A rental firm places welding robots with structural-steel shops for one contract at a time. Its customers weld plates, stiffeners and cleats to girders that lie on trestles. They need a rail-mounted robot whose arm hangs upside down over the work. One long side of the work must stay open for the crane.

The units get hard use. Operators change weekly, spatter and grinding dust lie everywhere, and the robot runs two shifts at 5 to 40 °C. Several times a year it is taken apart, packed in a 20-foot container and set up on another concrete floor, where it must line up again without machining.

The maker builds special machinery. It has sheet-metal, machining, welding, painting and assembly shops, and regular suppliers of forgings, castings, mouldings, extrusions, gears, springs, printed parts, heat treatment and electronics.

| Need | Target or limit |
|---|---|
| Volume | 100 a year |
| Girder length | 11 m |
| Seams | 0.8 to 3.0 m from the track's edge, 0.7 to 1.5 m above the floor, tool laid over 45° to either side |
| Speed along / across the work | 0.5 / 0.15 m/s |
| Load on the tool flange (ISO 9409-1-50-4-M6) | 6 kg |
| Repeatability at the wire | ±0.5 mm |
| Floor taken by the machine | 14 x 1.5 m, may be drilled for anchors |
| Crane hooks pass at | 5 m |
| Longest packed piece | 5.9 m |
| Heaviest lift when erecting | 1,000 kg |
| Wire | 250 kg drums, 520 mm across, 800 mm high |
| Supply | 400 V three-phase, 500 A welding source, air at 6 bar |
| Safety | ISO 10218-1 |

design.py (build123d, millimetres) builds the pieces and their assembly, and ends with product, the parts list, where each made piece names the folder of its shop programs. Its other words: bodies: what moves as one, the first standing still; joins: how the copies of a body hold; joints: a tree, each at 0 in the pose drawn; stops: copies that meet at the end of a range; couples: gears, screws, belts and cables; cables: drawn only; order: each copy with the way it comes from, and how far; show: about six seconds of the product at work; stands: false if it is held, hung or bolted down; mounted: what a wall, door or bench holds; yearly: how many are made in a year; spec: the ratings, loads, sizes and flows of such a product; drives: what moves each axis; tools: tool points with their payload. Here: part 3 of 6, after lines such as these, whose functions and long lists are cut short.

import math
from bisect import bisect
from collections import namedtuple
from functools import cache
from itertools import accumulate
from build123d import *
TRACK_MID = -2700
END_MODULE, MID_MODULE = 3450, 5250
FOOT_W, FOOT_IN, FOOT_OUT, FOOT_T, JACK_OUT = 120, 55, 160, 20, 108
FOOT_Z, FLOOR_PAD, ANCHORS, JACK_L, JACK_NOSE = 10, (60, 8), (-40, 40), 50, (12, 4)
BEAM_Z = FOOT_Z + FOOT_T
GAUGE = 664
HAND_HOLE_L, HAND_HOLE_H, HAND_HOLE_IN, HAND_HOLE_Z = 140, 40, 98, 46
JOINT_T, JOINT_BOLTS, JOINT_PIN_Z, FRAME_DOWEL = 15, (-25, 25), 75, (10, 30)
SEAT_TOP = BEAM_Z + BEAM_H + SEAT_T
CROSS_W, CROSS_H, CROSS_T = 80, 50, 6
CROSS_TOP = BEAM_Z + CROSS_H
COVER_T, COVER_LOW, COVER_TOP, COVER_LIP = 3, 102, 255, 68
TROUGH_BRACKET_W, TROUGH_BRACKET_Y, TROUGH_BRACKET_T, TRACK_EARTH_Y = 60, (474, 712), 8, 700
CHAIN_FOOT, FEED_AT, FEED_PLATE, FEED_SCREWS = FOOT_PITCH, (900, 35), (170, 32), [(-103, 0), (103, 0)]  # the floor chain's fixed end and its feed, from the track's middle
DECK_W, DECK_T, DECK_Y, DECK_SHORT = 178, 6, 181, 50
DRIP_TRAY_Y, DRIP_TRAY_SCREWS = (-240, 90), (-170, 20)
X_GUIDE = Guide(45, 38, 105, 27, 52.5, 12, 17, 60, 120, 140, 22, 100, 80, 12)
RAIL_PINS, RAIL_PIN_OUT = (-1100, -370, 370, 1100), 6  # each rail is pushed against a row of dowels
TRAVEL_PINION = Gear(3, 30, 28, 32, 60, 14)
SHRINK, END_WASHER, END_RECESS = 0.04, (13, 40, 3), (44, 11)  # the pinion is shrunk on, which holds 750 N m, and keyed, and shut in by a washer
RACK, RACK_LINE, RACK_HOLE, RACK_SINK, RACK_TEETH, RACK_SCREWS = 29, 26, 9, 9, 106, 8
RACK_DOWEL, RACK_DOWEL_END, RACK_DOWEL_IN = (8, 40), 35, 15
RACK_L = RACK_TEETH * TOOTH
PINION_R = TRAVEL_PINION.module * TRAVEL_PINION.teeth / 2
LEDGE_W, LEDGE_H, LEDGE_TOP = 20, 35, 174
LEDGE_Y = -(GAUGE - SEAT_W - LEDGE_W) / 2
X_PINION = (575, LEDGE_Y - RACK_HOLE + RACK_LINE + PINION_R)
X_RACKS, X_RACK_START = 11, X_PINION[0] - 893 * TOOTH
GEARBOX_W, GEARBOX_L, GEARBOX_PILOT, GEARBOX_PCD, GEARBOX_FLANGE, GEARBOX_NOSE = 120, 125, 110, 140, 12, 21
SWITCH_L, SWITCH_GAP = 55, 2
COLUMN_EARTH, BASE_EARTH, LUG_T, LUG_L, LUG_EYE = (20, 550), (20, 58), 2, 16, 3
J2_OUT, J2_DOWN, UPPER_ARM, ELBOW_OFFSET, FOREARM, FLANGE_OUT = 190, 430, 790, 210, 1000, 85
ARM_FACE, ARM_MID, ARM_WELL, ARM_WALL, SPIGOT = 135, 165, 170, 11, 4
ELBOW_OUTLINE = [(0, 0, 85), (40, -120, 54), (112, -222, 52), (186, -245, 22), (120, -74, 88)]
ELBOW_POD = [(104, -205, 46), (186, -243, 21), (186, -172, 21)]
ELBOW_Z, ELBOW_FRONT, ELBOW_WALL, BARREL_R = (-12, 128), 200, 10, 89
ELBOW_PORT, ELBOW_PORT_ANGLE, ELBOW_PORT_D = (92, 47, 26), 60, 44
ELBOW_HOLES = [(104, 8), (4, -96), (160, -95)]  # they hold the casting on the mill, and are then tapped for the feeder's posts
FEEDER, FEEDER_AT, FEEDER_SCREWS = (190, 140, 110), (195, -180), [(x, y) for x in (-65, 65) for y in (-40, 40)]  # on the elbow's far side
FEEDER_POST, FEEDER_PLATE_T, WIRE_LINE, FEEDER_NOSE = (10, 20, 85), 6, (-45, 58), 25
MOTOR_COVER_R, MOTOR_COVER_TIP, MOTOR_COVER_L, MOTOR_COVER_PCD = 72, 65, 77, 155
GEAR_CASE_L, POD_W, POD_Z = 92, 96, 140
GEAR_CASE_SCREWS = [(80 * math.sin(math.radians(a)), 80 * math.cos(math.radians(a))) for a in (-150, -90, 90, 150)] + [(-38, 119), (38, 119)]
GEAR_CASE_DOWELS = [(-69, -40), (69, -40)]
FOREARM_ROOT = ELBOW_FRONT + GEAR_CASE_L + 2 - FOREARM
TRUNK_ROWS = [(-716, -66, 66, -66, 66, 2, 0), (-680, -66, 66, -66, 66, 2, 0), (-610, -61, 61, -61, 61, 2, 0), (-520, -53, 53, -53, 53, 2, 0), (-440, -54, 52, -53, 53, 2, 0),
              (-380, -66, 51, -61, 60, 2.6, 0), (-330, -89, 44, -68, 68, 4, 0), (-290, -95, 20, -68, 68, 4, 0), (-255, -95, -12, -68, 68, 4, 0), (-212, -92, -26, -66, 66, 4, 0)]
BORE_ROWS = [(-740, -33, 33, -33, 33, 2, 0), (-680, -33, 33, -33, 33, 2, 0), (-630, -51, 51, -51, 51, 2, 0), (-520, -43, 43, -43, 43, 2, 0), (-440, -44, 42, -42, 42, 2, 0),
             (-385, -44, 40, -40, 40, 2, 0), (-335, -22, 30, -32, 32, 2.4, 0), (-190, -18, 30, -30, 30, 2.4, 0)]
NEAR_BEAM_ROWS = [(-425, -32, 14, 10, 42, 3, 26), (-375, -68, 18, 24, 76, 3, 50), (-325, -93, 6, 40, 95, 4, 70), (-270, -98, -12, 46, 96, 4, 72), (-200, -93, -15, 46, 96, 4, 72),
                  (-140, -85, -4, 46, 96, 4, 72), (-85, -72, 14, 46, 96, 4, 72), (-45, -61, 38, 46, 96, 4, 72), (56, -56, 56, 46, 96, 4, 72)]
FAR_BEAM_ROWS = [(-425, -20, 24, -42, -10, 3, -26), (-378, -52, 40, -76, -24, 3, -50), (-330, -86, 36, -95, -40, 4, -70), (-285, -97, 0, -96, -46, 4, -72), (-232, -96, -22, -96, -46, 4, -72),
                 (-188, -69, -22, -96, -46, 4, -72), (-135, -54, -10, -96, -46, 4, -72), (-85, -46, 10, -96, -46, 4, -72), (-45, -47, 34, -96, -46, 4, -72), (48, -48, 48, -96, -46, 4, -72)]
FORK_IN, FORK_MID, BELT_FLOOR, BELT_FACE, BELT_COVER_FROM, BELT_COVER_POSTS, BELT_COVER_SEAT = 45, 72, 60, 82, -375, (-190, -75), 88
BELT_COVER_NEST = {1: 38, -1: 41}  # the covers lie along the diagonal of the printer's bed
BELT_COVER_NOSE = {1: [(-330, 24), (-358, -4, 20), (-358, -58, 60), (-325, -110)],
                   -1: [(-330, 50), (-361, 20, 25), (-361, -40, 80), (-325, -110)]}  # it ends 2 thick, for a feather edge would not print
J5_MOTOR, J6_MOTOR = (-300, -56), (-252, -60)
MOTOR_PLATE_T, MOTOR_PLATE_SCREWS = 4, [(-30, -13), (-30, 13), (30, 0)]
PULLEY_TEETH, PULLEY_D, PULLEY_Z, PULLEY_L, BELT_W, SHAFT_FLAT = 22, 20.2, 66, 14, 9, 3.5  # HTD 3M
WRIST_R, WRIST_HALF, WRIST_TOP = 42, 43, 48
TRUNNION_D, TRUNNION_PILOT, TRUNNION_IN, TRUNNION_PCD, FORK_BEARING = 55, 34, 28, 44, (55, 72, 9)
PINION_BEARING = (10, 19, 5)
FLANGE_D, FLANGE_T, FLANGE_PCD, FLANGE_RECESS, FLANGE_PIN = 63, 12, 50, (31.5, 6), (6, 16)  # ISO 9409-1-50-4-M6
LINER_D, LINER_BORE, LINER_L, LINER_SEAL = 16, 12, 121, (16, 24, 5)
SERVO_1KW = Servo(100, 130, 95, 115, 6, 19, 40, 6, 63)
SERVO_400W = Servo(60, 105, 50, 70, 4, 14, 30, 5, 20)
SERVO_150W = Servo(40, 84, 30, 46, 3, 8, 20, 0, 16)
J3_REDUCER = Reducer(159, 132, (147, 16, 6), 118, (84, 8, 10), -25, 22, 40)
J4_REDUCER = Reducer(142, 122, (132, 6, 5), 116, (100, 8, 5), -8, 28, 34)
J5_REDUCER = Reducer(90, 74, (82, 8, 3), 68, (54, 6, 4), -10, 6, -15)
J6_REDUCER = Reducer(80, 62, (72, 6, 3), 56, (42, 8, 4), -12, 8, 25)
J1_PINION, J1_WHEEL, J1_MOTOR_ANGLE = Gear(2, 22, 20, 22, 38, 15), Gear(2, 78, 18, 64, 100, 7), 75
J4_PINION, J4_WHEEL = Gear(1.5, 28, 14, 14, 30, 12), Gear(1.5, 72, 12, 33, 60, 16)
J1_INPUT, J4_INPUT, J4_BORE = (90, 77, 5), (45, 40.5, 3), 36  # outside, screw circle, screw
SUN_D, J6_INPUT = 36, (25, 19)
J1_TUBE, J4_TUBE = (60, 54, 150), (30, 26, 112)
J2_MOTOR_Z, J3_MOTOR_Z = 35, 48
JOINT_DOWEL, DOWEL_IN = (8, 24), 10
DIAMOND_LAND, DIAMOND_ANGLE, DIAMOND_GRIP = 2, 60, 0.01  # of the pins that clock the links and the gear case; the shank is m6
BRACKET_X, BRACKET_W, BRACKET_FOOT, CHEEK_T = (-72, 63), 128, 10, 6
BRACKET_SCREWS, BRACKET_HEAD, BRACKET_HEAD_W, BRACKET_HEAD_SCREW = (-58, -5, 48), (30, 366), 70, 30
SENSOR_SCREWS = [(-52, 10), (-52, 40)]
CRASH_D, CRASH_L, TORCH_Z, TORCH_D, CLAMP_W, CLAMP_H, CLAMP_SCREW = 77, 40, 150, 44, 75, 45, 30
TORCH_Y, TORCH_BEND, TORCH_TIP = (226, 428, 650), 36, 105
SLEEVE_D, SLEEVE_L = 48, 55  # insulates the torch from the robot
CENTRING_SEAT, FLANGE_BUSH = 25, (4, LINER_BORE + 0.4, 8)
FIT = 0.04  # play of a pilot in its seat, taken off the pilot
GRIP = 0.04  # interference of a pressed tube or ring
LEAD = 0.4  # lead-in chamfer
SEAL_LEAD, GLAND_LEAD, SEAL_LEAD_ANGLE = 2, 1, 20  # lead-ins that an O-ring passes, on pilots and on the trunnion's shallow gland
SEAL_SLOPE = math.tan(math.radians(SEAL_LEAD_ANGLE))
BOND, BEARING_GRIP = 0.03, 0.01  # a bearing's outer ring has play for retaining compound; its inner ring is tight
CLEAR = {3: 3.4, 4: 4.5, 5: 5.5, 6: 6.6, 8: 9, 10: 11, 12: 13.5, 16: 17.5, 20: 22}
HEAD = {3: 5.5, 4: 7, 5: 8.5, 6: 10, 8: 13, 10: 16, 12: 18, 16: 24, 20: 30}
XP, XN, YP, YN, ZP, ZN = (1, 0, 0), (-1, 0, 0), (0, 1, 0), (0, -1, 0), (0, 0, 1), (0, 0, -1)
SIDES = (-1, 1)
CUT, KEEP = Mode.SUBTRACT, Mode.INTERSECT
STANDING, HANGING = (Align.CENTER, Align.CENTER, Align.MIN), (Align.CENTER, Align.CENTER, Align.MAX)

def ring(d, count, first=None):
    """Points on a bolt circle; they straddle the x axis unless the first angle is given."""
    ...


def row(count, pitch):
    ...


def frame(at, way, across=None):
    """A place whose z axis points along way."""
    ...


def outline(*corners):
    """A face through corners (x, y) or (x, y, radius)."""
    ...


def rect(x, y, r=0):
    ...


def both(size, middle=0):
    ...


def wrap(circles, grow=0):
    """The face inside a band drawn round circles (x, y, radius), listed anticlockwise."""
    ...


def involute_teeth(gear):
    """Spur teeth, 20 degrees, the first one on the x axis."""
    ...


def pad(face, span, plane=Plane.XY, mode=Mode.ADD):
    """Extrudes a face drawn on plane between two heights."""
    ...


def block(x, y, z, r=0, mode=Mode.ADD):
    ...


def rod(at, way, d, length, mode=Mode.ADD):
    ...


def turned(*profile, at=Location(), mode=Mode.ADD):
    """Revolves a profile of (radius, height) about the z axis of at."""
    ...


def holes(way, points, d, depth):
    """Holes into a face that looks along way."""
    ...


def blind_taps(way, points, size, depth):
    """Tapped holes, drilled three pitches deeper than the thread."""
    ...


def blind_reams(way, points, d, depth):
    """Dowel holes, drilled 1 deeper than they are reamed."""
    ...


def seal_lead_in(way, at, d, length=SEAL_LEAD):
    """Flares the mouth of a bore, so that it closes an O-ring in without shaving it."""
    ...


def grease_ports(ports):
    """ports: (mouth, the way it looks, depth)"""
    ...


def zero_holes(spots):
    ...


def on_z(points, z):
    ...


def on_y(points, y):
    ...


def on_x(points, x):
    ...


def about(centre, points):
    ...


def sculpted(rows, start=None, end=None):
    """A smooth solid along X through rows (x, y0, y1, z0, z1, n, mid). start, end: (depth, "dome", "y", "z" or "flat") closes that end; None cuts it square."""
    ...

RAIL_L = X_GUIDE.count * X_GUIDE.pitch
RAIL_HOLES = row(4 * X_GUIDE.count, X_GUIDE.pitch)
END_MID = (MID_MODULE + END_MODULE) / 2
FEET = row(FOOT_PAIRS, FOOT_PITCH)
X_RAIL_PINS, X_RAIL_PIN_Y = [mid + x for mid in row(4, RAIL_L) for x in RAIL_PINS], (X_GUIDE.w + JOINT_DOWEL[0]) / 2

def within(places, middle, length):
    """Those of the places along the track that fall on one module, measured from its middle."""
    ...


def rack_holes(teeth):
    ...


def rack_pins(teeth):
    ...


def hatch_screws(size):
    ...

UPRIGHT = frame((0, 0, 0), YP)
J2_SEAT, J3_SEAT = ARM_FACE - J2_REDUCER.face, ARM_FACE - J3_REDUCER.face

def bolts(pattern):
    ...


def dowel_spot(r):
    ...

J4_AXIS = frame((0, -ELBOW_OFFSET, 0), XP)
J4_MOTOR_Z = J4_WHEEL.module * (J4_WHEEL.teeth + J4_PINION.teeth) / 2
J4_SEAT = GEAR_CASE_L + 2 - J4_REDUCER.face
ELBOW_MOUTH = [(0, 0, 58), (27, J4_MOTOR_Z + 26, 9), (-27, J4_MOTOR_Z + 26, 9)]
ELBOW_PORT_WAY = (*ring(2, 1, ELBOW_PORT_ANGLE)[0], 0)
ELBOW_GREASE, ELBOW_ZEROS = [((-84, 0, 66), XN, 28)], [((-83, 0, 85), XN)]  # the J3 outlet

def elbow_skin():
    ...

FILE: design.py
@cache
def elbow_room():
    with BuildPart() as room:
        pad(wrap(ELBOW_OUTLINE, -ELBOW_WALL - 2), (ELBOW_Z[0] + ELBOW_WALL + 5, J3_SEAT - ELBOW_WALL - 2))
        pad(wrap(ELBOW_POD, 1 - ELBOW_WALL), (20, ELBOW_Z[1] - ELBOW_WALL))
        turned((0, 82), (44, 82, 14), (BARREL_R - 14, ELBOW_FRONT - 40), (0, ELBOW_FRONT - 40), at=J4_AXIS)
        rod((0, 0, J3_MOTOR_Z + 3), ZP, 170, 100, CUT)
        block((ELBOW_FRONT - 22, 300), (-400, 200), both(400), mode=CUT)
        pad(wrap([(y - ELBOW_OFFSET, z, r) for y, z, r in ELBOW_MOUTH]), (ELBOW_FRONT - 50, ELBOW_FRONT + 15), Plane.YZ)
        rod((0, 0, ELBOW_Z[0] - 8), ZP, 2 * MOTOR_COVER_R - 4, 30)
    return room.part


def make_elbow():
    far = ELBOW_Z[0]
    with BuildPart() as elbow:
        add(elbow_skin())
        add(elbow_room(), mode=CUT)
        split(bisect_by=Plane.YZ.offset(ELBOW_FRONT), keep=Keep.BOTTOM)
        rod((0, 0, J3_MOTOR_Z), ZP, 134, 5)
        rod((0, 0, J3_SEAT), ZN, J3_REDUCER.d + 1, 5)
        turned((MOTOR_COVER_R - 2, far), (MOTOR_COVER_PCD / 2 + 4.5, far), (MOTOR_COVER_PCD / 2 + 4.5, far + 4), (MOTOR_COVER_R - 2, far + 4))
        holes(ZP, [(0, 0, J3_SEAT)], J3_REDUCER.pilot, 1 - J3_REDUCER.rear)
        seal_lead_in(ZP, (0, 0, J3_SEAT), J3_REDUCER.pilot)
        holes(ZP, [(0, 0, J3_SEAT)], 56, J3_SEAT - J3_MOTOR_Z)
        blind_taps(ZP, on_z(bolts(J3_REDUCER.case_screws), J3_SEAT), 6, 15)
        holes(ZN, [(0, 0, J3_MOTOR_Z)], SERVO_1KW.pilot, 5)
        blind_taps(ZN, on_z(ring(SERVO_1KW.pcd, 4), J3_MOTOR_Z), 6, 13)
        blind_taps(ZN, on_z(ring(MOTOR_COVER_PCD, 4), far), 4, 10)
        blind_taps(XP, on_x(about((-ELBOW_OFFSET, 0), GEAR_CASE_SCREWS), ELBOW_FRONT), 6, 15)
        holes(ZP, on_z(ELBOW_HOLES, J3_SEAT), 8, J3_SEAT - far)
        holes(ELBOW_PORT_WAY, [Vector(ELBOW_PORT) + Vector(ELBOW_PORT_WAY) * 4], ELBOW_PORT_D, 22)
        blind_reams(XP, on_x(about((-ELBOW_OFFSET, 0), GEAR_CASE_DOWELS), ELBOW_FRONT), JOINT_DOWEL[0], JOINT_DOWEL[1] - DOWEL_IN)
        grease_ports(ELBOW_GREASE)
        zero_holes(ELBOW_ZEROS)
    return elbow.part


def make_feeder_post():
    return make_ring(*FEEDER_POST)


def make_feeder_plate():
    rear_low, _, front_low, front_high = about(FEEDER_AT, FEEDER_SCREWS)
    with BuildPart() as plate:
        pad(wrap([(*p, 13) for p in (*ELBOW_HOLES[:2], rear_low, front_low, front_high)]), (-FEEDER_PLATE_T, 0))
        holes(ZP, on_z(ELBOW_HOLES, 0), CLEAR[8], FEEDER_PLATE_T)
        holes(ZP, on_z(about(FEEDER_AT, FEEDER_SCREWS), 0), CLEAR[6], FEEDER_PLATE_T)
    return plate.part


def make_wire_feeder():
    """The wire runs along x, from the conduit's coupling to the torch's central connector."""
    long, high, deep = FEEDER
    with BuildPart() as feeder:
        block(both(long), both(high), (-deep, 0), 12)
        for way, d in ((XN, 20), (XP, 44)):
            rod((0, WIRE_LINE[0], -WIRE_LINE[1]), way, d, long / 2 + FEEDER_NOSE)
        holes(ZP, on_z(FEEDER_SCREWS, 0), 6, 14)
    return feeder.part


def make_motor_cover():
    r, tip, long = MOTOR_COVER_R, MOTOR_COVER_TIP, MOTOR_COVER_L
    with BuildPart() as cover:
        turned((r - 3, 0), (MOTOR_COVER_PCD / 2 + 4.5, 0), (MOTOR_COVER_PCD / 2 + 4.5, 4), (r, 4, 1), (tip, long, 7), (36, long + 4), (36, long + 1), (tip - 3, long - 3, 4))
        holes(ZN, on_z(ring(MOTOR_COVER_PCD, 4), 0), CLEAR[4], 4)
    return cover.part


def gear_case_outline():
    return wrap([(0, 0, BARREL_R), (POD_W / 2 - 12, POD_Z - 12, 12), (12 - POD_W / 2, POD_Z - 12, 12)])


GEAR_CASE_SINK, GEAR_ROOM, J4_CASE_BOLTS = 59, (116, 13), ring(*J4_REDUCER.case_screws[:2], 0)
GEAR_CASE_PORTS = [((BARREL_R * x, BARREL_R * y, 35), (x, y, 0), 33) for x, y in ring(2, 3, 210)[:2]]
GEAR_CASE_ZEROS = [((0, -BARREL_R, GEAR_CASE_L - 7), YN)]


def make_gear_case():
    """z runs along J4. The motor sits on its back and the reducer in its front."""
    with BuildPart() as case:
        pad(gear_case_outline(), (0, GEAR_CASE_L))
        holes(ZP, [(0, 0, GEAR_CASE_L)], J4_REDUCER.d + 1, GEAR_CASE_L - J4_SEAT)
        holes(ZP, [(0, 0, J4_SEAT)], J4_REDUCER.pilot, 1 - J4_REDUCER.rear)
        seal_lead_in(ZP, (0, 0, J4_SEAT), J4_REDUCER.pilot)
        holes(ZP, [(0, 0, J4_SEAT)], GEAR_ROOM[0], J4_SEAT - GEAR_ROOM[1])
        holes(ZN, [(0, 0, 0)], J4_TUBE[0], GEAR_ROOM[1])
        holes(ZN, [(0, J4_MOTOR_Z, 0)], SERVO_400W.pilot, 34)
        blind_taps(ZN, on_z(about((0, J4_MOTOR_Z), ring(SERVO_400W.pcd, 4)), 0), 4, 8)
        holes(ZN, on_z(J4_CASE_BOLTS, 0), CLEAR[5], J4_SEAT)
        holes(ZN, on_z(J4_CASE_BOLTS, 0), 9.5, 40)
        holes(ZP, on_z(GEAR_CASE_SCREWS, GEAR_CASE_L), CLEAR[6], GEAR_CASE_L)
        holes(ZP, on_z(GEAR_CASE_SCREWS, GEAR_CASE_L), 11, GEAR_CASE_SINK)
        blind_reams(ZN, on_z(GEAR_CASE_DOWELS, 0), JOINT_DOWEL[0], DOWEL_IN + 1)
        grease_ports(GEAR_CASE_PORTS)
        zero_holes(GEAR_CASE_ZEROS)
    return case.part


# ======== Forearm and wrist, with their origin in the wrist centre

BELT_SIDES = {1: (J5_MOTOR, J5_REDUCER.d / 2 + 0.5), -1: (J6_MOTOR, FORK_BEARING[1] / 2 + 1)}  # motor, radius of the room on J5
J4_SEAL = (J4_TUBE[0], 72, 10)
FOREARM_ZEROS = [((FOREARM_ROOT + 10, 0, -66), ZN), ((0, 51, FORK_IN + 5), YP)]


@cache
def fork_beam(side):
    rows = NEAR_BEAM_ROWS if side > 0 else FAR_BEAM_ROWS
    return sculpted(rows, end=(rows[-1][0], "z"))


@cache
def forearm_skin():
    with BuildPart() as skin:
        add(sculpted(TRUNK_ROWS, end=(10, "flat")))
        for side, (_, room) in BELT_SIDES.items():
            add(fork_beam(side))
            rod((0, 0, side * FORK_IN), (0, 0, side), 2 * room + 10, 20)
    return skin.part


@cache
def forearm_room():
    """The bore for the harness, and a bay for each wrist motor."""
    with BuildPart() as room:
        add(sculpted(BORE_ROWS))
        for side, ((x, y), _) in BELT_SIDES.items():
            block(both(46, x), both(46, y), (-side * 44, side * (BELT_FLOOR + 6)), 6)
        block((J5_MOTOR[0], J6_MOTOR[0]), (J5_MOTOR[1] - 23, J6_MOTOR[1] + 23), both(88))
        block((-390, J6_MOTOR[0]), (-52, -35), both(40), 6)
        block((-360, J6_MOTOR[0]), (-52, -35), (-38, 0), 6)
    return room.part


def motor_plate_outline(grow=0):
    return wrap([(31, 0, 6), (15, 15, 7), (-31, 14, 7), (-31, -14, 7), (15, -15, 7)], grow)


def belt_rooms(side):
    """The three faces that make up a belt pocket: round the motor plate, along the belt and round J5."""
    motor, room = BELT_SIDES[side]
    return [Pos(*motor) * motor_plate_outline(2), wrap([(*motor, 14), (0, 0, 14)]), Face(Wire.make_circle(room))]


def cover_posts(side):
    (x, y), _ = BELT_SIDES[side]
    return [(post, post * y / x) for post in BELT_COVER_POSTS]


def make_forearm():
    with BuildPart() as arm:
        add(forearm_skin())
        add(forearm_room(), mode=CUT)
        block((-800, FOREARM_ROOT - SPIGOT), both(200), both(200), mode=CUT)
        holes(XN, [(FOREARM_ROOT - SPIGOT, 0, 0)], J4_REDUCER.out_d, SPIGOT)
        holes(XN, [(FOREARM_ROOT, 0, 0)], J4_SEAL[1], J4_SEAL[2])
        blind_taps(XN, on_x(bolts(J4_REDUCER.out_screws), FOREARM_ROOT), 5, 15)
        blind_reams(XN, on_x([dowel_spot(J4_REDUCER)], FOREARM_ROOT), JOINT_DOWEL[0], JOINT_DOWEL[1] - DOWEL_IN + 1)
        zero_holes(FOREARM_ZEROS)
        for side, (motor, _) in BELT_SIDES.items():
            block((BELT_COVER_FROM, 100), both(300), (side * BELT_FACE, side * 120), mode=CUT)
            for face in belt_rooms(side):
                pad(face, (side * BELT_FLOOR, side * 100), mode=CUT)
            blind_taps((0, 0, side), on_z(about(motor, MOTOR_PLATE_SCREWS) + cover_posts(side), side * BELT_FLOOR), 4, 9.5)
        holes(ZP, [(0, 0, BELT_FLOOR)], J5_REDUCER.d + 1, BELT_FLOOR - J5_SEAT)
        holes(ZP, [(0, 0, J5_SEAT)], J5_REDUCER.pilot, J5_SEAT - FORK_IN)
        holes(ZP, on_z(bolts(J5_REDUCER.case_screws), J5_SEAT), 3, J5_SEAT - FORK_IN)
        holes(ZN, [(0, 0, -BELT_FLOOR)], FORK_BEARING[1] + BOND, BELT_FLOOR - FORK_IN - 2)
        holes(ZN, [(0, 0, -BELT_FLOOR)], FORK_BEARING[1] - 4, BELT_FLOOR - FORK_IN)
    return arm.part


J5_SEAT = WRIST_HALF - 2 - J5_REDUCER.face


def belt_cover(side):
    """The outer crown of a fork beam, with two posts that stand inside the belt's loop."""
    way = (0, 0, side)
    with BuildPart() as cover:
        add(fork_beam(side))
        pad(outline(*BELT_COVER_NOSE[side], *[(100, y) for y in both(300)]), (side * BELT_FACE, side * 120), mode=KEEP)
        pad(belt_rooms(side)[1], (side * BELT_FLOOR, side * (BELT_FACE + 5)), mode=CUT)
        for post in cover_posts(side):
            rod((*post, side * BELT_FLOOR), way, 12, BELT_COVER_SEAT - BELT_FLOOR)
            rod((*post, side * BELT_FLOOR), way, CLEAR[4], 50, CUT)
            rod((*post, side * BELT_COVER_SEAT), way, 8, 20, CUT)
    with BuildPart() as nested:
        add(cover.part, rotation=(0, 0, BELT_COVER_NEST[side]))
    return nested.part


def make_near_belt_cover():
    return belt_cover(1)


def make_far_belt_cover():
    return belt_cover(-1)


def make_motor_plate():
    """Its slots let the belt be tensioned."""
    with BuildPart() as plate:
        pad(motor_plate_outline(), (0, MOTOR_PLATE_T))
        with BuildSketch(), Locations(*MOTOR_PLATE_SCREWS):
            SlotOverall(CLEAR[4] + 2, CLEAR[4])
        extrude(amount=MOTOR_PLATE_T, mode=CUT)
        holes(ZN, [(0, 0, 0)], SERVO_150W.pilot + 0.3, MOTOR_PLATE_T)
        holes(ZN, on_z(ring(SERVO_150W.pcd, 4), 0), SERVO_150W.screw, MOTOR_PLATE_T)
    return plate.part


def wrist_outline():
    return wrap([(0, 0, WRIST_R), (WRIST_R - 2, WRIST_TOP - 2, 2), (2 - WRIST_R, WRIST_TOP - 2, 2)])


BEVEL_ROOM, TRUNNION_BORE, TRUNNION_GLAND = (50, 67), 30, (TRUNNION_PILOT + 3.2, 2.8)
WRIST_PORTS = [((side * WRIST_R, 18, 0), (side, 0, 0), 19) for side in SIDES]

WRIST_ZEROS = [((-WRIST_R, 0, WRIST_HALF - 7), XN), ((WRIST_R, WRIST_TOP - 7, 0), XP)]


def make_wrist_housing():
    """A closed grease room for the bevel pair and the J6 reducer; the cable liner passes through it."""
    with BuildPart() as housing:
        pad(wrist_outline(), both(2 * WRIST_HALF))
        holes(YP, [(0, WRIST_TOP, 0)], J6_REDUCER.pilot, 1 - J6_REDUCER.rear)
        seal_lead_in(YP, (0, WRIST_TOP, 0), J6_REDUCER.pilot)
        holes(YP, [(0, WRIST_TOP, 0)], *BEVEL_ROOM)
        holes(YP, [(0, 0, 0)], LINER_D, WRIST_R)
        blind_taps(YP, on_y(bolts(J6_REDUCER.case_screws), WRIST_TOP), 3, 9)
        holes(ZP, [(0, 0, WRIST_HALF)], J5_REDUCER.out_d, 2)
        blind_taps(ZP, on_z(bolts(J5_REDUCER.out_screws), WRIST_HALF - 2), 4, 10.5)
        holes(ZN, [(0, 0, -WRIST_HALF)], TRUNNION_PILOT, TRUNNION_BORE)
        holes(ZN, [(0, 0, -WRIST_HALF)], *TRUNNION_GLAND)
        seal_lead_in(ZN, (0, 0, -WRIST_HALF), TRUNNION_GLAND[0], GLAND_LEAD)
        blind_taps(ZN, on_z(ring(TRUNNION_PCD, 4), -WRIST_HALF), 4, 10.5)
        grease_ports(WRIST_PORTS)
        zero_holes(WRIST_ZEROS)
    return housing.part


def make_trunnion():
    """Carries the far side of the wrist, and the bevel pinion's two bearings inside it."""
    pilot, seat, head, low, top = (TRUNNION_PILOT - FIT) / 2, (TRUNNION_D + BEARING_GRIP) / 2, FORK_IN + 2 + FORK_BEARING[2], TRUNNION_IN, BELT_FLOOR
    bore, deep = (PINION_BEARING[1] + BOND) / 2, PINION_BEARING[2]
    with BuildPart() as trunnion:
        turned((bore + LEAD, low), (pilot - SEAL_LEAD * SEAL_SLOPE, low), (pilot, low + SEAL_LEAD), (pilot, WRIST_HALF), (seat - LEAD, WRIST_HALF), (seat, WRIST_HALF + LEAD), (seat, head), (seat + 2, head), (seat + 2, top),
               (bore + LEAD, top), (bore, top - LEAD), (bore, top - deep), (8, top - deep), (8, low + deep), (bore, low + deep), (bore, low + LEAD))
        holes(ZP, on_z(ring(TRUNNION_PCD, 4), top), CLEAR[4], top - WRIST_HALF)
    return trunnion.part


FLANGE_PIN_AT = ring(FLANGE_PCD, 4)[0]
LINER_R = (LINER_D + GRIP) / 2
LINER_LEADS = [(LINER_R - LEAD, 0), (LINER_R, 1.5)], [(LINER_R, LINER_L - 1.5), (LINER_R - LEAD, LINER_L)]


def make_cable_liner():
    """Pressed into the housing's back wall, with the flange's seal on its other end: it keeps the grease in, and the sensor cable off the J6 reducer's fast input."""
    bore = LINER_BORE / 2
    with BuildPart() as liner:
        turned((bore, 1), (bore + 1, 0), *LINER_LEADS[0], *LINER_LEADS[1], (bore + 1, LINER_L), (bore, LINER_L - 1))
    return liner.part


def make_tool_flange():
    r, seat, bore, recess, floor = FLANGE_D / 2, J6_REDUCER.out_d / 2, LINER_SEAL[1] / 2, FLANGE_RECESS[0] / 2, FLANGE_T - FLANGE_RECESS[1]
    with BuildPart() as flange:
        turned((bore, 0), (seat, 0), (seat, LEAD - 2), (seat + LEAD, -2), (r, -2), (r, FLANGE_T - LEAD), (r - LEAD, FLANGE_T),
               (recess + LEAD, FLANGE_T), (recess, FLANGE_T - LEAD), (recess, floor), (bore, floor))
        holes(ZP, [(*FLANGE_PIN_AT, FLANGE_T)], FLANGE_PIN[0], FLANGE_T)
        holes(ZP, on_z(bolts(J6_REDUCER.out_screws), FLANGE_T), CLEAR[4], FLANGE_T)
        holes(ZP, on_z(bolts(J6_REDUCER.out_screws), FLANGE_T), 7.5, 5)
        holes(ZP, on_z(ring(FLANGE_PCD, 4, 0), FLANGE_T), 6, FLANGE_T)
    return flange.part


# ======== Tool

HEAD_SCREWS = [(x, y) for x in both(2 * BRACKET_HEAD_SCREW) for y in both(2 * BRACKET_HEAD_SCREW)]
CHEEK_OUT = BRACKET_W / 2 + CHEEK_T
SADDLE_H, CAP_H, CLAMP_GAP = TORCH_Z - CHEEK_OUT - CRASH_L, 30, 1
CLAMP_SCREWS, SADDLE_SCREWS = [(x, y) for x in both(2 * CLAMP_SCREW) for y in (-12, 12)], [(0, -12), (0, 12)]


def make_bracket_foot():
    with BuildPart() as foot:
        block(BRACKET_X, both(BRACKET_W), (0, BRACKET_FOOT))
        holes(ZN, [(0, 0, 0)], CENTRING_SEAT, BRACKET_FOOT)
        holes(ZN, [(*FLANGE_PIN_AT, 0)], FLANGE_PIN[0], BRACKET_FOOT)
        holes(ZN, on_z(ring(FLANGE_PCD, 4, 0), 0), CLEAR[6], BRACKET_FOOT)
        holes(ZN, [(x, -z, 0) for x, z in SENSOR_SCREWS], CLEAR[4], BRACKET_FOOT)
        for side in SIDES:
            blind_taps((0, side, 0), [(x, side * BRACKET_W / 2, BRACKET_FOOT / 2) for x in BRACKET_SCREWS], 4, 12)
    return foot.part


def make_centring_ring():
    """The bracket's spigot, for the flange's recess."""
    bore, pilot, seat, low, top = LINER_BORE / 2, (FLANGE_RECESS[0] - FIT) / 2, (CENTRING_SEAT + GRIP) / 2, 1 - FLANGE_RECESS[1], BRACKET_FOOT
    with BuildPart() as spigot:
        turned((bore + 1, low), (pilot - LEAD, low), (pilot, low + LEAD), (pilot, 0), (seat, 0), (seat, top - LEAD), (seat - LEAD, top), (bore + 1, top), (bore, top - 1), (bore, low + 1))
    return spigot.part


def make_bracket_cheek():
    (back, front), (x0, x1), (y0, y1) = BRACKET_X, both(BRACKET_HEAD_W + 4, BRACKET_HEAD[0]), both(BRACKET_HEAD_W + 4, BRACKET_HEAD[1])
    windows = [[(-58, 110), (48, 110), (44, 168), (-54, 168)], [(-50, 190), (22, 190), (-6, 316)], [(37, 196), (48, 316), (9, 316)]]
    with BuildPart() as cheek:
        pad(outline((back, FLANGE_OUT, 2), (front, FLANGE_OUT, 2), (52, 200, 20), (x1, y0, 5), (x1, y1, 5), (x0, y1, 5), (-68, 180, 20)), both(CHEEK_T))
        for window in windows:
            pad(outline(*[(*p, 3) for p in window]), both(CHEEK_T), mode=CUT)
        holes(ZP, on_z([(x, FLANGE_OUT + BRACKET_FOOT / 2) for x in BRACKET_SCREWS] + about(BRACKET_HEAD, HEAD_SCREWS), CHEEK_T / 2), CLEAR[4], CHEEK_T)
    return cheek.part


def make_bracket_head():
    with BuildPart() as head:
        Box(BRACKET_HEAD_W, BRACKET_HEAD_W, BRACKET_W)
        Box(BRACKET_HEAD_W - 20, BRACKET_HEAD_W - 20, BRACKET_W, mode=CUT)
        for side in SIDES:
            blind_taps((0, 0, side), on_z(HEAD_SCREWS, side * BRACKET_W / 2), 4, 12)
    return head.part


def make_torch_saddle():
    """The torch lies along y."""
    with BuildPart() as saddle:
        block(both(CLAMP_W), both(CLAMP_H), (-SADDLE_H, -CLAMP_GAP))
        rod((0, -CLAMP_H / 2, 0), YP, SLEEVE_D, CLAMP_H, CUT)
        blind_taps(ZP, on_z(CLAMP_SCREWS, -CLAMP_GAP), 5, 13)
        holes(ZP, on_z(SADDLE_SCREWS, 0), CLEAR[5], SADDLE_H)
        holes(ZP, on_z(SADDLE_SCREWS, 0), 9.5, SADDLE_H - 10)
    return saddle.part


def make_torch_cap():
    with BuildPart() as cap:
        block(both(CLAMP_W), both(CLAMP_H), (CLAMP_GAP, CAP_H))
        rod((0, -CLAMP_H / 2, 0), YP, SLEEVE_D, CLAMP_H, CUT)
        holes(ZP, on_z(CLAMP_SCREWS, CAP_H), CLEAR[5], CAP_H)
    return cap.part


def make_torch_sleeve():
    with BuildPart() as sleeve:
        add(make_ring(TORCH_D, SLEEVE_D, SLEEVE_L))
        block((0, SLEEVE_D), both(2 * CLAMP_GAP), (0, SLEEVE_L), mode=CUT)
    return sleeve.part


def make_collision_sensor():
    with BuildPart() as sensor:
        block(both(CRASH_D), both(CRASH_D), (0, 5), 6)
        turned((0, 5), (CRASH_D / 2 - 1, 5), (CRASH_D / 2 - 1, CRASH_L - 12), (28, CRASH_L - 6), (28, CRASH_L), (0, CRASH_L))
        holes(ZN, on_z(HEAD_SCREWS, 0), CLEAR[4], 5)
        holes(ZP, on_z(SADDLE_SCREWS, CRASH_L), 5, 13)
    return sensor.part


def make_seam_sensor():
    with BuildPart() as sensor:
        block(both(36), both(70), (0, 120), 5)
        holes(ZP, [(0, side * 18, 120) for side in SIDES], 20, 3)
        holes(ZN, [(0, side * 15, 0) for side in SIDES], 4, 9)
    return sensor.part


def make_torch():
    """Body, swan neck and gas nozzle; it lies along y."""
    tail, shoulder, bend = TORCH_Y
    r = TORCH_D / 2
    with BuildPart() as torch:
        turned((0, tail), (r, tail, 14), (r, tail + 90), (r - 4, tail + 94), (r - 4, tail + 104), (r, tail + 108), (r, shoulder, 8), (0, shoulder), at=UPRIGHT)
        with BuildLine() as neck:
            Line((0, shoulder), (0, bend))
            arc = CenterArc((-70, bend), 70, 0, TORCH_BEND)
            Line(arc @ 1, arc @ 1 + (arc % 1) * 30)
        with BuildSketch(Plane.XZ.offset(-shoulder)):
            Circle(10)
        sweep(path=neck.wire())
        turned((0, 25), (13, 25), (13, TORCH_TIP - 25), (10, TORCH_TIP), (8, TORCH_TIP), (8, TORCH_TIP - 20), (3, TORCH_TIP - 20), (3, TORCH_TIP), (0, TORCH_TIP), at=frame(arc @ 1, tuple(arc % 1)))
    return torch.part


# ======== Gears


def key_size(shaft):
    """Width of a DIN 6885 key, and how far it stands above the shaft."""
    return (5, 2) if shaft <= 17 else (6, 2.5) if shaft <= 22 else (10, 3)


def shaft_key(shaft, span, play=0, mode=Mode.ADD):
    """The key on a shaft or, with play above it, its keyway."""
    width, high = key_size(shaft)
    block((0, shaft / 2 + high + play), both(width if play else width - FIT), span, mode=mode)


def pinion(gear, recess=None):
    """Keyed, with a recess for an end washer or else a set screw."""
    with BuildPart() as wheel:
        pad(involute_teeth(gear), (gear.hub_l, gear.hub_l + gear.face))
        Cylinder(gear.hub_d / 2, gear.hub_l, align=STANDING)
        turned((0, 0), (gear.bore / 2 + LEAD, 0), (gear.bore / 2, LEAD), (gear.bore / 2, gear.hub_l + gear.face), (0, gear.hub_l + gear.face), mode=CUT)
        shaft_key(gear.bore, (0, gear.hub_l + gear.face), 0.3, CUT)
        if recess:
            holes(ZP, [(0, 0, gear.hub_l + gear.face)], *recess)
        else:
            rod((0, 0, gear.hub_l / 2), XN, 5, gear.hub_d, CUT)
    return wheel.part


def make_travel_pinion():
    return pinion(TRAVEL_PINION, END_RECESS)


def make_j1_pinion():
    return pinion(J1_PINION)


def make_j4_pinion():
    return pinion(J4_PINION)


WHEEL_SEAT = 3


def input_wheel(gear, shaft):
    """Centred on a reducer's hollow input shaft and screwed to its end."""
    top = gear.face + gear.hub_l
    with BuildPart() as wheel:
        pad(involute_teeth(gear), (0, gear.face))
        Cylinder(gear.hub_d / 2, top, align=STANDING)
        turned((0, 0), (gear.bore / 2, 0), (gear.bore / 2, top - WHEEL_SEAT), (shaft[0] / 2, top - WHEEL_SEAT), (shaft[0] / 2, top - LEAD), (shaft[0] / 2 + LEAD, top), (0, top), mode=CUT)
        holes(ZN, on_z(ring(shaft[1], 6), 0), CLEAR[shaft[2]], top - WHEEL_SEAT)
    return wheel.part


def make_j1_wheel():
    return input_wheel(J1_WHEEL, J1_INPUT)


def make_j4_wheel():
    return input_wheel(J4_WHEEL, J4_INPUT)


# ======== Bought drives. A motor's origin is in its flange face, with the shaft along z.


def servo_flange(s):
    return s.frame // 12 + 2


def make_servo_stator(s):
    w, notch, flange, journal = s.frame / 2, s.pcd / 2 * math.sqrt(0.5) - HEAD[s.screw] / 2 - 1, servo_flange(s), s.shaft / 2 + 2
    quarter = [(w, -notch), (w, notch), (notch, notch)]
    with BuildPart() as stator:
        block(both(s.frame), both(s.frame), (-flange, 0), s.frame / 10)
        pad(outline(*[tuple(Vector(*p).rotate(Axis.Z, a))[:2] for a in range(0, 360, 90) for p in quarter]), (-s.length, -flange))
        turned((0, 0), ((s.pilot - FIT) / 2, 0), ((s.pilot - FIT) / 2, flange / 3), (s.pilot / 2 - LEAD, flange / 3 + LEAD), (0, flange / 3 + LEAD))
        turned((0, flange), (journal, flange), (journal, -flange), (0.26 * s.frame, -flange), (0.26 * s.frame, -0.7 * s.length), (journal, -0.7 * s.length),
               (journal, -0.78 * s.length), (0.38 * s.frame, -0.78 * s.length), (0.38 * s.frame, -s.length), (0, -s.length), mode=CUT)
        holes(ZP, on_z(ring(s.pcd, 4), 0), CLEAR[s.screw], flange)
    return stator.part


def servo_shoulder(s):
    return 10 if s.frame > 60 else 5 if s.key else 6


def make_servo_rotor(s):
    r, journal, drum, front, back = (s.shaft - FIT / 2) / 2, s.shaft / 2 + 2 - FIT, 0.26 * s.frame - 0.5, -servo_flange(s) - 0.1, 0.1 - 0.7 * s.length
    with BuildPart() as rotor:
        turned((0, s.reach), (r - LEAD, s.reach), (r, s.reach - LEAD), (r, servo_shoulder(s)), (journal, servo_shoulder(s)), (journal, front), (drum, front), (drum, back), (journal, back), (journal, -s.length - s.cap / 2), (0, -s.length - s.cap / 2))
        if s.key:
            shaft_key(s.shaft, (servo_shoulder(s) + 3, s.reach - 3))
            holes(ZP, [(0, 0, s.reach)], 6, 16)
        else:
            block((SHAFT_FLAT, 5), both(10), (servo_shoulder(s), s.reach), mode=CUT)
    return rotor.part


def make_servo_brake(s):
    with BuildPart() as brake:
        turned((s.shaft / 2 + 2.5, 0), (0.38 * s.frame, 0), (0.38 * s.frame, 0.2 * s.length), (s.shaft / 2 + 2.5, 0.2 * s.length))
    return brake.part


def make_servo_encoder(s):
    """The socket for the motor's one cable is left off"""
    r = round(0.34 * s.frame)
    with BuildPart() as encoder:
        turned((0, -s.cap), (r, -s.cap, s.cap / 4), (r, 0), (s.shaft / 2 + 2.5, 0), (s.shaft / 2 + 2.5, -s.cap / 2 - 1), (0, -s.cap / 2 - 1))
    return encoder.part


def make_gearbox_case(s):
    """Its origin is in the mounting face; the motor bolts to its back."""
    with BuildPart() as case:
        block(both(GEARBOX_W), both(GEARBOX_W), (-GEARBOX_FLANGE, 0), 8)
        rod((0, 0, -GEARBOX_L), ZP, GEARBOX_PILOT + 4, GEARBOX_L)
        pad(Rot(0, 0, 45) * rect(*[both(min(s.frame, GEARBOX_W + 4))] * 2, s.frame / 10), (-GEARBOX_L, 22 - GEARBOX_L))
        turned((0, 0), (GEARBOX_PILOT / 2, 0), (GEARBOX_PILOT / 2, 19), (GEARBOX_PILOT / 2 - 1, 20), (0, 20))
        turned((0, 20), (20, 20), (20, -10), (45, -10), (45, -70), (20, -70), (20, 6 - GEARBOX_L), (s.pilot / 2, 6 - GEARBOX_L), (s.pilot / 2, -GEARBOX_L), (0, -GEARBOX_L), mode=CUT)
        holes(ZP, on_z(ring(GEARBOX_PCD, 4), 0), CLEAR[8], GEARBOX_FLANGE)
        holes(ZN, on_z(ring(s.pcd, 4, 0), -GEARBOX_L), s.screw, 18)
    return case.part


WASHER_SEAT = GEARBOX_NOSE + TRAVEL_PINION.hub_l + TRAVEL_PINION.face - END_RECESS[1]
GEARBOX_END = WASHER_SEAT - 0.5


def make_gearbox_output():
    r, end = (TRAVEL_PINION.bore + SHRINK) / 2, GEARBOX_END
    with BuildPart() as carrier:
        turned((0, -69.9), (44.5, -69.9), (44.5, -10.1), (20 - FIT, -10.1), (20 - FIT, GEARBOX_NOSE), (r, GEARBOX_NOSE), (r, end - 1), (r - 1, end), (0, end))
        shaft_key(TRAVEL_PINION.bore, (GEARBOX_NOSE + 1, end - 1.5))
        holes(ZP, [(0, 0, end)], 12, 28)
    return carrier.part


def make_gearbox_input(s):
    """The sun's keyed hub."""
    with BuildPart() as hub:
        rod((0, 0, 12 - GEARBOX_L), ZP, 40 - 2 * FIT, GEARBOX_L - 82.1)
        rod((0, 0, -GEARBOX_L), ZP, s.shaft - FIT / 2, s.reach + 1, CUT)
        shaft_key(s.shaft, (-GEARBOX_L, s.reach - GEARBOX_L), 0.3, CUT)
    return hub.part


def make_reducer_case(r, tapped=False, sealed=False):
    """Its origin is in the face that it seats on; the main bearing runs in the groove."""
    bore, pilot = r.out_d / 2 + FIT, (r.pilot - FIT) / 2
    with BuildPart() as case:
        turned((bore, r.rear), (pilot - LEAD, r.rear), (pilot, r.rear + LEAD), (pilot, 0), (r.d / 2, 0), (r.d / 2, r.flange), (bore, r.flange), (bore, r.flange - 1), (bore + 2, r.flange - 1), (bore + 2, 1), (bore, 1))
        if sealed:
            turned((pilot - 1.6, -6.4), (pilot, -6.4), (pilot, -3.6), (pilot - 1.6, -3.6), mode=CUT)
        holes(ZP, on_z(bolts(r.case_screws), r.flange), r.case_screws[2] if tapped else CLEAR[r.case_screws[2]], r.flange)
    return case.part


def make_reducer_output(r, bore, through=False, seal=0):
    """With a seal, it has a groove for an O-ring of that bore, and a dowel hole."""
    low, top = (r.rear, r.face) if r.face > 0 else (r.face, r.flange)
    out, size = (r.out_d - FIT) / 2, r.out_screws[2]
    with BuildPart() as output:
        turned((bore / 2, low), (out - LEAD, low), (out, low + LEAD), (out, 1.05), (out + 2, 1.05), (out + 2, r.flange - 1.05), (out, r.flange - 1.05), (out, top - LEAD), (out - LEAD, top), (bore / 2, top),
               (bore / 2, 4), (bore / 2 + 2, 4), (bore / 2 + 2, 0), (bore / 2, 0))
        holes(ZP, on_z(bolts(r.out_screws), top), CLEAR[size] if through else size, top - low if through else 2 * size + 4)
        if seal:
            turned(*[(seal / 2 + 1 + u, top - v) for u, v in ((-1.4, 0), (-1.4, 1.6), (1.4, 1.6), (1.4, 0))], mode=CUT)
            holes(ZP, [(*dowel_spot(r), top)], JOINT_DOWEL[0], DOWEL_IN)
    return output.part


def make_reducer_input(d, bore, span, screws=None):
    """A hollow sun or wave generator, held in the output by its collar."""
    r = d / 2 - FIT / 2
    with BuildPart() as shaft:
        turned((bore / 2, span[0]), (r, span[0]), (r, 0.05), (r + 2, 0.05), (r + 2, 3.95), (r, 3.95), (r, span[1]), (bore / 2, span[1]))
        if screws:
            holes(ZN, on_z(ring(screws[1], 6), span[0]), screws[2], 16)
    return shaft.part


def make_input_gear(s, motor_face):
    """The sun of a cycloidal reducer: keyed on the motor's shaft and drawn on by a centre screw."""
    with BuildPart() as gear:
        add(make_reducer_input(SUN_D, CLEAR[6], (motor_face + servo_shoulder(s), motor_face + s.reach + 28)))
        rod((0, 0, motor_face), ZP, s.shaft, s.reach + 1, CUT)
        shaft_key(s.shaft, (motor_face, motor_face + s.reach), 0.3, CUT)
    return gear.part


def pulley_stub(start):
    """A shaft end with a flat, for a pulley."""
    rod((0, 0, start), ZP, SERVO_150W.shaft - FIT / 2, PULLEY_L)
    block((SHAFT_FLAT, 5), both(10), (start, start + PULLEY_L), mode=CUT)


def make_j5_wave_generator():
    with BuildPart() as shaft:
        add(make_reducer_input(SUN_D, 0, (-12, 6)))
        rod((0, 0, 0), ZP, 12, PULLEY_Z - J5_SEAT)
        pulley_stub(PULLEY_Z - J5_SEAT)
    return shaft.part


BEVEL = (14, 21)  # pitch radii of the spiral bevel pair, module 1, drawn as its pitch cones


def make_bevel_pinion():
    (r, z), journal = BEVEL, (PINION_BEARING[0] + BEARING_GRIP) / 2
    with BuildPart() as gear:
        turned((0, 0.72 * z), (0.72 * r - 0.1, 0.72 * z), (r - 0.1, z), (r - 2, z + 3), (6.2, z + 3), (6.2, TRUNNION_IN), (journal, TRUNNION_IN), (journal, PULLEY_Z), (0, PULLEY_Z))
        pulley_stub(PULLEY_Z)
    return gear.part


def make_bevel_wheel():
    """Its bore is 0.04 tight on the J6 reducer's input."""
    (z, r), bore = BEVEL, J6_INPUT[0] / 2 - FIT
    with BuildPart() as gear:
        turned((bore, 0.72 * z + 0.1), (0.72 * r, 0.72 * z + 0.1), (r, z + 0.1), (r - 1, z + 4), (16, z + 4), (16, z + 14), (bore, z + 14))
    return gear.part


def make_pulley():
    r = PULLEY_D / 2
    with BuildPart() as pulley:
        turned((0, 0), (r + 2, 0), (r + 2, 2), (r, 2), (r, PULLEY_L), (0, PULLEY_L))
        with Locations((0, 0, 2)), PolarLocations(r - 0.3, PULLEY_TEETH):
            Cylinder(0.9, PULLEY_L, align=STANDING, mode=CUT)
        rod((0, 0, 0), ZP, SERVO_150W.shaft, PULLEY_L, CUT)
        rod((0, 0, PULLEY_L / 2), XP, 3, r, CUT)
    return pulley.part


def make_belt(motor):
    wheels = [(*motor, PULLEY_D / 2), (0, 0, PULLEY_D / 2)]
    with BuildPart() as belt:
        pad(wrap(wheels, 1.3), both(BELT_W))
        pad(wrap(wheels), both(BELT_W), mode=CUT)
    return belt.part


# ======== Standard parts


def make_ring(bore, d, width):
    with BuildPart() as part:
        turned((bore / 2, 0), (d / 2, 0), (d / 2, width), (bore / 2, width))
    return part.part


def make_bearing_ring(bore, d, width, side):
    """The outer (1) or inner (-1) ring; the balls are drawn as a rib of the inner one"""
    seat, race, gap = (d if side > 0 else bore) / 2, (bore + d) / 4 + side * FIT / 2, side * FIT / 2
    with BuildPart() as part:
        turned((seat, 0), (race, 0), (race, width / 3 - gap), (race + 1.5, width / 3 - gap), (race + 1.5, 2 * width / 3 + gap), (race, 2 * width / 3 + gap), (race, width), (seat, width))
    return part.part


def make_shaft_seal(bore, d, width):
    r = bore / 2 - 0.3
    with BuildPart() as seal:
        turned((r + 2, 0), (d / 2, 0), (d / 2, width), (d / 2 - 1.5, width), (d / 2 - 1.5, 1.5), (r + 3, 1.5), (r + 1.5, width - 2), (r, width - 3))
    return seal.part


def make_o_ring(bore):
    with BuildPart() as seal:
        Torus(bore / 2 + 1, 1)
    return seal.part


def make_limit_switch():
    with BuildPart() as switch:
        Cylinder(6, SWITCH_L, align=HANGING)
    return switch.part


def hexagon(across, span, mode=Mode.ADD):
    pad(outline(*ring(across / math.cos(math.pi / 6), 6, 0)), span, mode=mode)


def make_cap_screw(size, length):
    with BuildPart() as screw:
        turned((0, -length), (size / 2, -length), (size / 2, 0), (HEAD[size] / 2, 0), (HEAD[size] / 2, size), (0, size))
        hexagon(0.8 * size, (0.45 * size, size), CUT)
    return screw.part


def make_button_screw(size, length):
    with BuildPart() as screw:
        turned((0, -length), (size / 2, -length), (size / 2, 0), (0.875 * size, 0), (0.8 * size, 0.22 * size), (0.4 * size, 0.55 * size), (0, 0.55 * size))
        hexagon(0.62 * size, (0.2 * size, size), CUT)
    return screw.part


def make_hex_bolt(size, length):
    with BuildPart() as bolt:
        Cylinder(size / 2, length, align=HANGING)
        hexagon(HEAD[size], (0, 0.625 * size))
    return bolt.part


def make_set_screw(size, length):
    with BuildPart() as screw:
        Cylinder(size / 2, length, align=HANGING)
        hexagon(size / 2, (-0.4 * size, 0), CUT)
    return screw.part


def make_nut(size):
    with BuildPart() as nut:
        hexagon(HEAD[size], (0, 0.9 * size))
        Cylinder(size / 2, size, align=STANDING, mode=CUT)
    return nut.part


def make_switch_nut():
    with BuildPart() as nut:
        hexagon(17, (0, 4))
        Cylinder(6, 4, align=STANDING, mode=CUT)
    return nut.part


def make_earth_lug():
    """A ring terminal and its toothed washer, drawn as one"""
    with BuildPart() as lug:
        Cylinder(6, LUG_T, align=STANDING)
        block((0, LUG_L), both(5), (0, LUG_T))
        rod((8, 0, LUG_EYE), XP, 5.4, LUG_L - 8)
        holes(ZN, [(0, 0, 0)], 6.4, LUG_T)
    return lug.part


def make_dowel(d, length):
    with BuildPart() as pin:
        Cylinder(d / 2, length, align=STANDING)
        chamfer(pin.edges().filter_by(GeomType.CIRCLE), 0.6)
    return pin.part


def make_diamond_pin():
    """Its head bears on two lands and is relieved along x, toward the pilot or the round dowel, so that their distance may scatter."""
    (d, length), land = JOINT_DOWEL, DIAMOND_LAND / 2
    r, shank, waist = (d - FIT) / 2, (d + DIAMOND_GRIP) / 2, land + d / 2 * math.tan(math.radians(DIAMOND_ANGLE / 2))
    with BuildPart() as pin:
        turned((0, DOWEL_IN), (r, DOWEL_IN), (r, length - 2), (r - 0.6, length), (0, length))
        pad(outline((waist, 0), (land, d / 2), (-land, d / 2), (-waist, 0), (-land, -d / 2), (land, -d / 2)), (DOWEL_IN, length), mode=KEEP)
        turned((0, 0), (shank - 0.6, 0), (shank, 0.6), (shank, DOWEL_IN), (0, DOWEL_IN))
    return pin.part


# ======== Where each copy stands, on which body, and in which order it goes on

PLACES, SPOT, BODIES, JOINS, FASTENERS = {}, {}, {"track": []}, [], {}
STANDARDS = {"Cap screw": "ISO4762", "Button screw": "ISO7380", "Hex bolt": "ISO4017", "Set screw": "ISO4026"}


def place(piece, body, *spots):
    """Notes copies of a piece and returns their names."""
    names = [f"{piece}-{len(PLACES.get(piece, [])) + k + 1}" for k in range(len(spots))]
    PLACES.setdefault(piece, []).extend(spots)
    BODIES.setdefault(body, []).extend(names)
    SPOT.update(zip(names, spots))
    return names


def joined(kind, copies, *others):
    JOINS.extend([a, b, kind] for a in copies for group in others for b in group)
    return copies


def welded(copies, *others):
    return joined("weld", copies, *others)


def point(at, *xyz):
    return [round(v, 3) for v in (at * Pos(*xyz or (0, 0, 0))).position]


def heading(at, way=ZP):
    return [round(v, 6) for v in (at * Pos(*way)).position - at.position]


def put(copies, way=ZP, travel=150):
    return {"put": copies, "from": list(way), "travel": travel}


def group(name, steps, way=ZP, travel=300):
    """Steps that are done aside, and the step that puts the result on."""
    return [{"group": name, "steps": [{"put": steps[0]["put"]}, *steps[1:]] if "put" in steps[0] else steps}, put([f"@{name}"], way, travel)]


def screws(size, length, body, way, points, at=Location(), kind="Cap screw", travel=0):
    """Places screws whose heads bear at the points and look along way, and returns their step."""
    name = f"{kind} M{size}x{length}"
    FASTENERS[name] = {"bought": f"{STANDARDS[kind]} M{size}x{length}", "finish": "zinc steel" if size > 12 and kind == "Cap screw" or size < 5 else "blackened steel"}
    return put(place(name, body, *[at * frame(p, way) for p in points]), heading(at, way), travel or length + 5)


def buttons(length, body, way, points):
    return screws(6, length, body, way, points, kind="Button screw")


def earth_stud(body, at):
    """A lug under a screw of its own; the lead leaves along the x axis of at."""
    return [put(place("Earth lug", body, at), heading(at), 20), screws(6, 10, body, ZP, [(0, 0, LUG_T)], at)]


def grease_plugs(body, ports, at):
    return [put(place("Grease plug", body, at * frame(mouth, way)), heading(at, way), 15) for mouth, way, _ in ports]


def pins(piece, body, host, way, points, at=Location()):
    """Dowels that start at the points, run along way and are pressed into the host."""
    return put(joined("press", place(piece, body, *[at * frame(p, way) for p in points]), host), heading(at, way), 45)


def hatches(piece, size, spots):
    """Covers on a wall that looks to the back."""
    return [put(place(piece, "carriage", *[frame(p, YP) for p in spots]), YP), buttons(12, "carriage", YP, [p for x, y, z in spots for p in on_y(about((x, z), hatch_screws(size)), y + COVER_T)])]


def limit_switches(body, spots, out):
    """Their faces stand out of the plate by out; the gap to the rack is set on the thread and locked."""
    return [put(place("Limit switch", body, *spots), heading(spots[0]), 70), put(place("Switch nut", body, *[spot * Pos(0, 0, -out) for spot in spots]), heading(spots[0]), 30)]


def servo(name, s, body, rotor_body, at, spin=0):
    """Stator, rotor, brake and encoder of one motor."""
    return [*place(f"{name} stator", body, at), *place(f"{name} rotor", rotor_body, at * Rot(0, 0, spin)),
            *place(f"{name} brake", body, at * Pos(0, 0, -s.length)), *place(f"{name} encoder", body, at * Pos(0, 0, -s.length))]


def servo_screws(s, length, body, at):
    return screws(s.screw, length, body, ZN, on_z(ring(s.pcd, 4), -servo_flange(s)), at)


def keyed_pinion(name, gear, body, at):
    return [put(place(name, body, at), heading(at), 60), screws(5, 6, body, XN, [(-(gear.bore - FIT / 2) / 2 - 6, 0, gear.hub_l / 2)], at, "Set screw")]


def travel_drive(axis, motor, s, body, at, spin):
    """Gearbox, pinion and motor of X or Y; spin turns a tooth toward the rack."""
    back = at * Pos(0, 0, -GEARBOX_L) * Rot(0, 0, 45)
    sun = place(f"{axis} gearbox input", f"{axis} rotor", at * Rot(0, 0, 45))
    unit = servo(motor, s, body, f"{axis} rotor", back)
    joined("press", sun, unit[1:2])  # a keyed clamp hub, tightened through a plug hole in the gearbox
    shaft, turned_at = f"{axis} pinion", at * Rot(0, 0, spin)
    output = place(f"{axis} gearbox output", shaft, turned_at)
    return [*group(f"{axis} gearbox", [put(place(f"{axis} gearbox case", body, at) + output + sun),
                                       put(joined("press", place("Travel pinion", shaft, turned_at * Pos(0, 0, GEARBOX_NOSE)), output), heading(at), 60),
                                       put(place("End washer", shaft, at * Pos(0, 0, WASHER_SEAT)), heading(at), 30),
                                       screws(12, 25, shaft, ZP, [(0, 0, WASHER_SEAT + END_WASHER[2])], at, "Hex bolt")], heading(at, ZN), 200),
            screws(8, 30, body, ZN, on_z(ring(GEARBOX_PCD, 4), -GEARBOX_FLANGE), at, travel=200),
            put(unit, heading(at, ZN)), servo_screws(s, 25, body, back)]


def track_module(name, middle, length):
    """One welded length of track."""
    kind, x, turn = "End" if middle else "Middle", TRACK_MID + middle, Rot(0, 0, 180 * (middle < 0))
    feet = [x + u for u in within(FEET, middle, length)]
    beams = place(f"{kind} beam", "track", *[Pos(x, y, BEAM_Z) * turn for y in both(GAUGE)])
    steps = [put(beams[:1]), put(welded(place("Cross member", "track", *[Pos(u, 0, BEAM_Z + CROSS_H / 2) for u in feet]), beams), YP), put(beams[1:], YP)]
    for side, beam in zip(SIDES, beams):
        y = side * GAUGE / 2
        seat = welded(place(f"{kind} seat", "track", Pos(x, y, SEAT_TOP) * turn), [beam])
        plates = welded(place("Joint plate", "track", frame((x - length / 2, y, BEAM_Z), XP), frame((x + length / 2 - JOINT_T, y, BEAM_Z), XP)), [beam])
        soles = welded(place("Foot", "track", *[Pos(u, y, FOOT_Z) * Rot(0, 0, 90 - 90 * side) for u in feet]), [beam])
        steps += [put(plates), put(seat), put(soles, ZN),
                  pins("Joint dowel", "track", seat, ZP, [(u, X_RAIL_PIN_Y, RAIL_PIN_OUT - JOINT_DOWEL[1]) for u in within(X_RAIL_PINS, abs(middle), length)], SPOT[seat[0]])]
        if not middle:
            steps += [pins("Frame dowel", "track", [plate], (end, 0, 0), [(x + end * (length / 2 - JOINT_T), y, BEAM_Z + JOINT_PIN_Z)]) for end, plate in zip(SIDES, plates)]
        if side < 0:
            steps.append(put(welded(place(f"{name} ledge", "track", Pos(x, LEDGE_Y, LEDGE_TOP)), seat)))
        else:
            steps.append(put([welded(place("Trough bracket", "track", Pos(u, 0, FOOT_Z)), [sole])[0] for u, sole in zip(feet, soles) if u < TRACK_MID + FEET[-1]], ZN))
    return group(f"{name} module", steps, (middle // END_MID, 0, 0) if middle else ZP)


def rack_run(body, at, lengths):
    """Racks end to end along the x axis of at; each is set to its neighbour with a mating piece, screwed and dowelled."""
    spots = [at * Pos(k * RACK_L, 0, 0) for k in range(len(lengths))]
    racks = [place("Rack" if teeth == RACK_TEETH else "Short rack", body, spot) for teeth, spot in zip(lengths, spots)]
    return [*(put(rack, heading(at), 60) for rack in racks), screws(8, 35, body, ZP, [(x, RACK_HOLE - RACK_LINE, RACK - RACK_SINK) for x in rack_holes(sum(lengths))], at),
            *(pins("Long dowel", body, rack, ZP, on_z(rack_pins(teeth), -RACK_DOWEL_IN), spot) for rack, teeth, spot in zip(racks, lengths, spots))]


def stop_with_buffer(name, body, at, size, points, screw, length, buffer_z):
    return [put(place(f"{name} stop", body, at), heading(at)), screws(screw, length, body, ZP, on_z(points, size[2]), at),
            put(place(f"{name} buffer", body, at * frame((-size[0] / 2, 0, buffer_z), XN)), heading(at, XN), 40)]


def track_steps():
    steps = [*track_module("Middle", 0, MID_MODULE), *track_module("Right", END_MID, END_MODULE), *track_module("Left", -END_MID, END_MODULE)]
    for x in both(MID_MODULE, TRACK_MID):
        for side, y in zip(SIDES, JOINT_BOLTS):
            points = [(u + y, BEAM_Z + HAND_HOLE_Z) for u in both(GAUGE)]
            steps += [{"put": screws(12, 45, "track", XP, on_x(points, x + JOINT_T), kind="Hex bolt")["put"], "path": [[85, 0, 0], [0, 100 * side, 0]]},
                      {"put": place("Nut M12", "track", *[frame(p, XN) for p in on_x(points, x - JOINT_T)]), "path": [[-60, 0, 0], [0, 100 * side, 0]]}]
    jacks = [(TRACK_MID + x, y) for x in FEET for y in both(GAUGE + 2 * JACK_OUT)]
    steps += [put(place("Nut M20", "track", *[Pos(*p, BEAM_Z) for p in jacks])), put(place("Levelling screw", "track", *[Pos(*p, FLOOR_PAD[1] + JACK_L) for p in jacks])),
              put(place("Floor pad", "track", *[Pos(*p, 0) for p in jacks]), ZN, 20)]
    steps += [put(place("Track rail", "track", *[Pos(TRACK_MID + x, y, SEAT_TOP) for y in both(GAUGE)])) for x in row(4, RAIL_L)]
    steps.append(screws(12, 40, "track", ZP, [(TRACK_MID + x, y, SEAT_TOP + X_GUIDE.h - X_GUIDE.sink) for x in RAIL_HOLES for y in both(GAUGE)]))
    steps += [put(place("End drip tray" if x else "Middle drip tray", "track", Pos(TRACK_MID + x, sum(DRIP_TRAY_Y) / 2, CROSS_TOP) * Rot(0, 0, 180 * (x < 0)))) for x in (0, END_MID, -END_MID)]
    return [*steps, buttons(12, "track", ZP, [(TRACK_MID + x, y, CROSS_TOP + COVER_T) for x in FEET for y in DRIP_TRAY_SCREWS]),
            *rack_run("track", Pos(X_RACK_START, X_PINION[1] - PINION_R, LEDGE_TOP), [RACK_TEETH] * X_RACKS),
            put(place("Deck", "track", Pos(TRACK_MID + END_MID, DECK_Y, CROSS_TOP)), XP, END_MODULE + 50),
            buttons(12, "track", ZP, [(TRACK_MID + END_MID + x, DECK_Y, CROSS_TOP + DECK_T) for x in within(FEET, END_MID, END_MODULE)]),
            *trough_steps(), *earth_stud("track", frame((TRACK_MID + CHAIN_FOOT, TRACK_EARTH_Y, FOOT_Z), ZP, YP))]
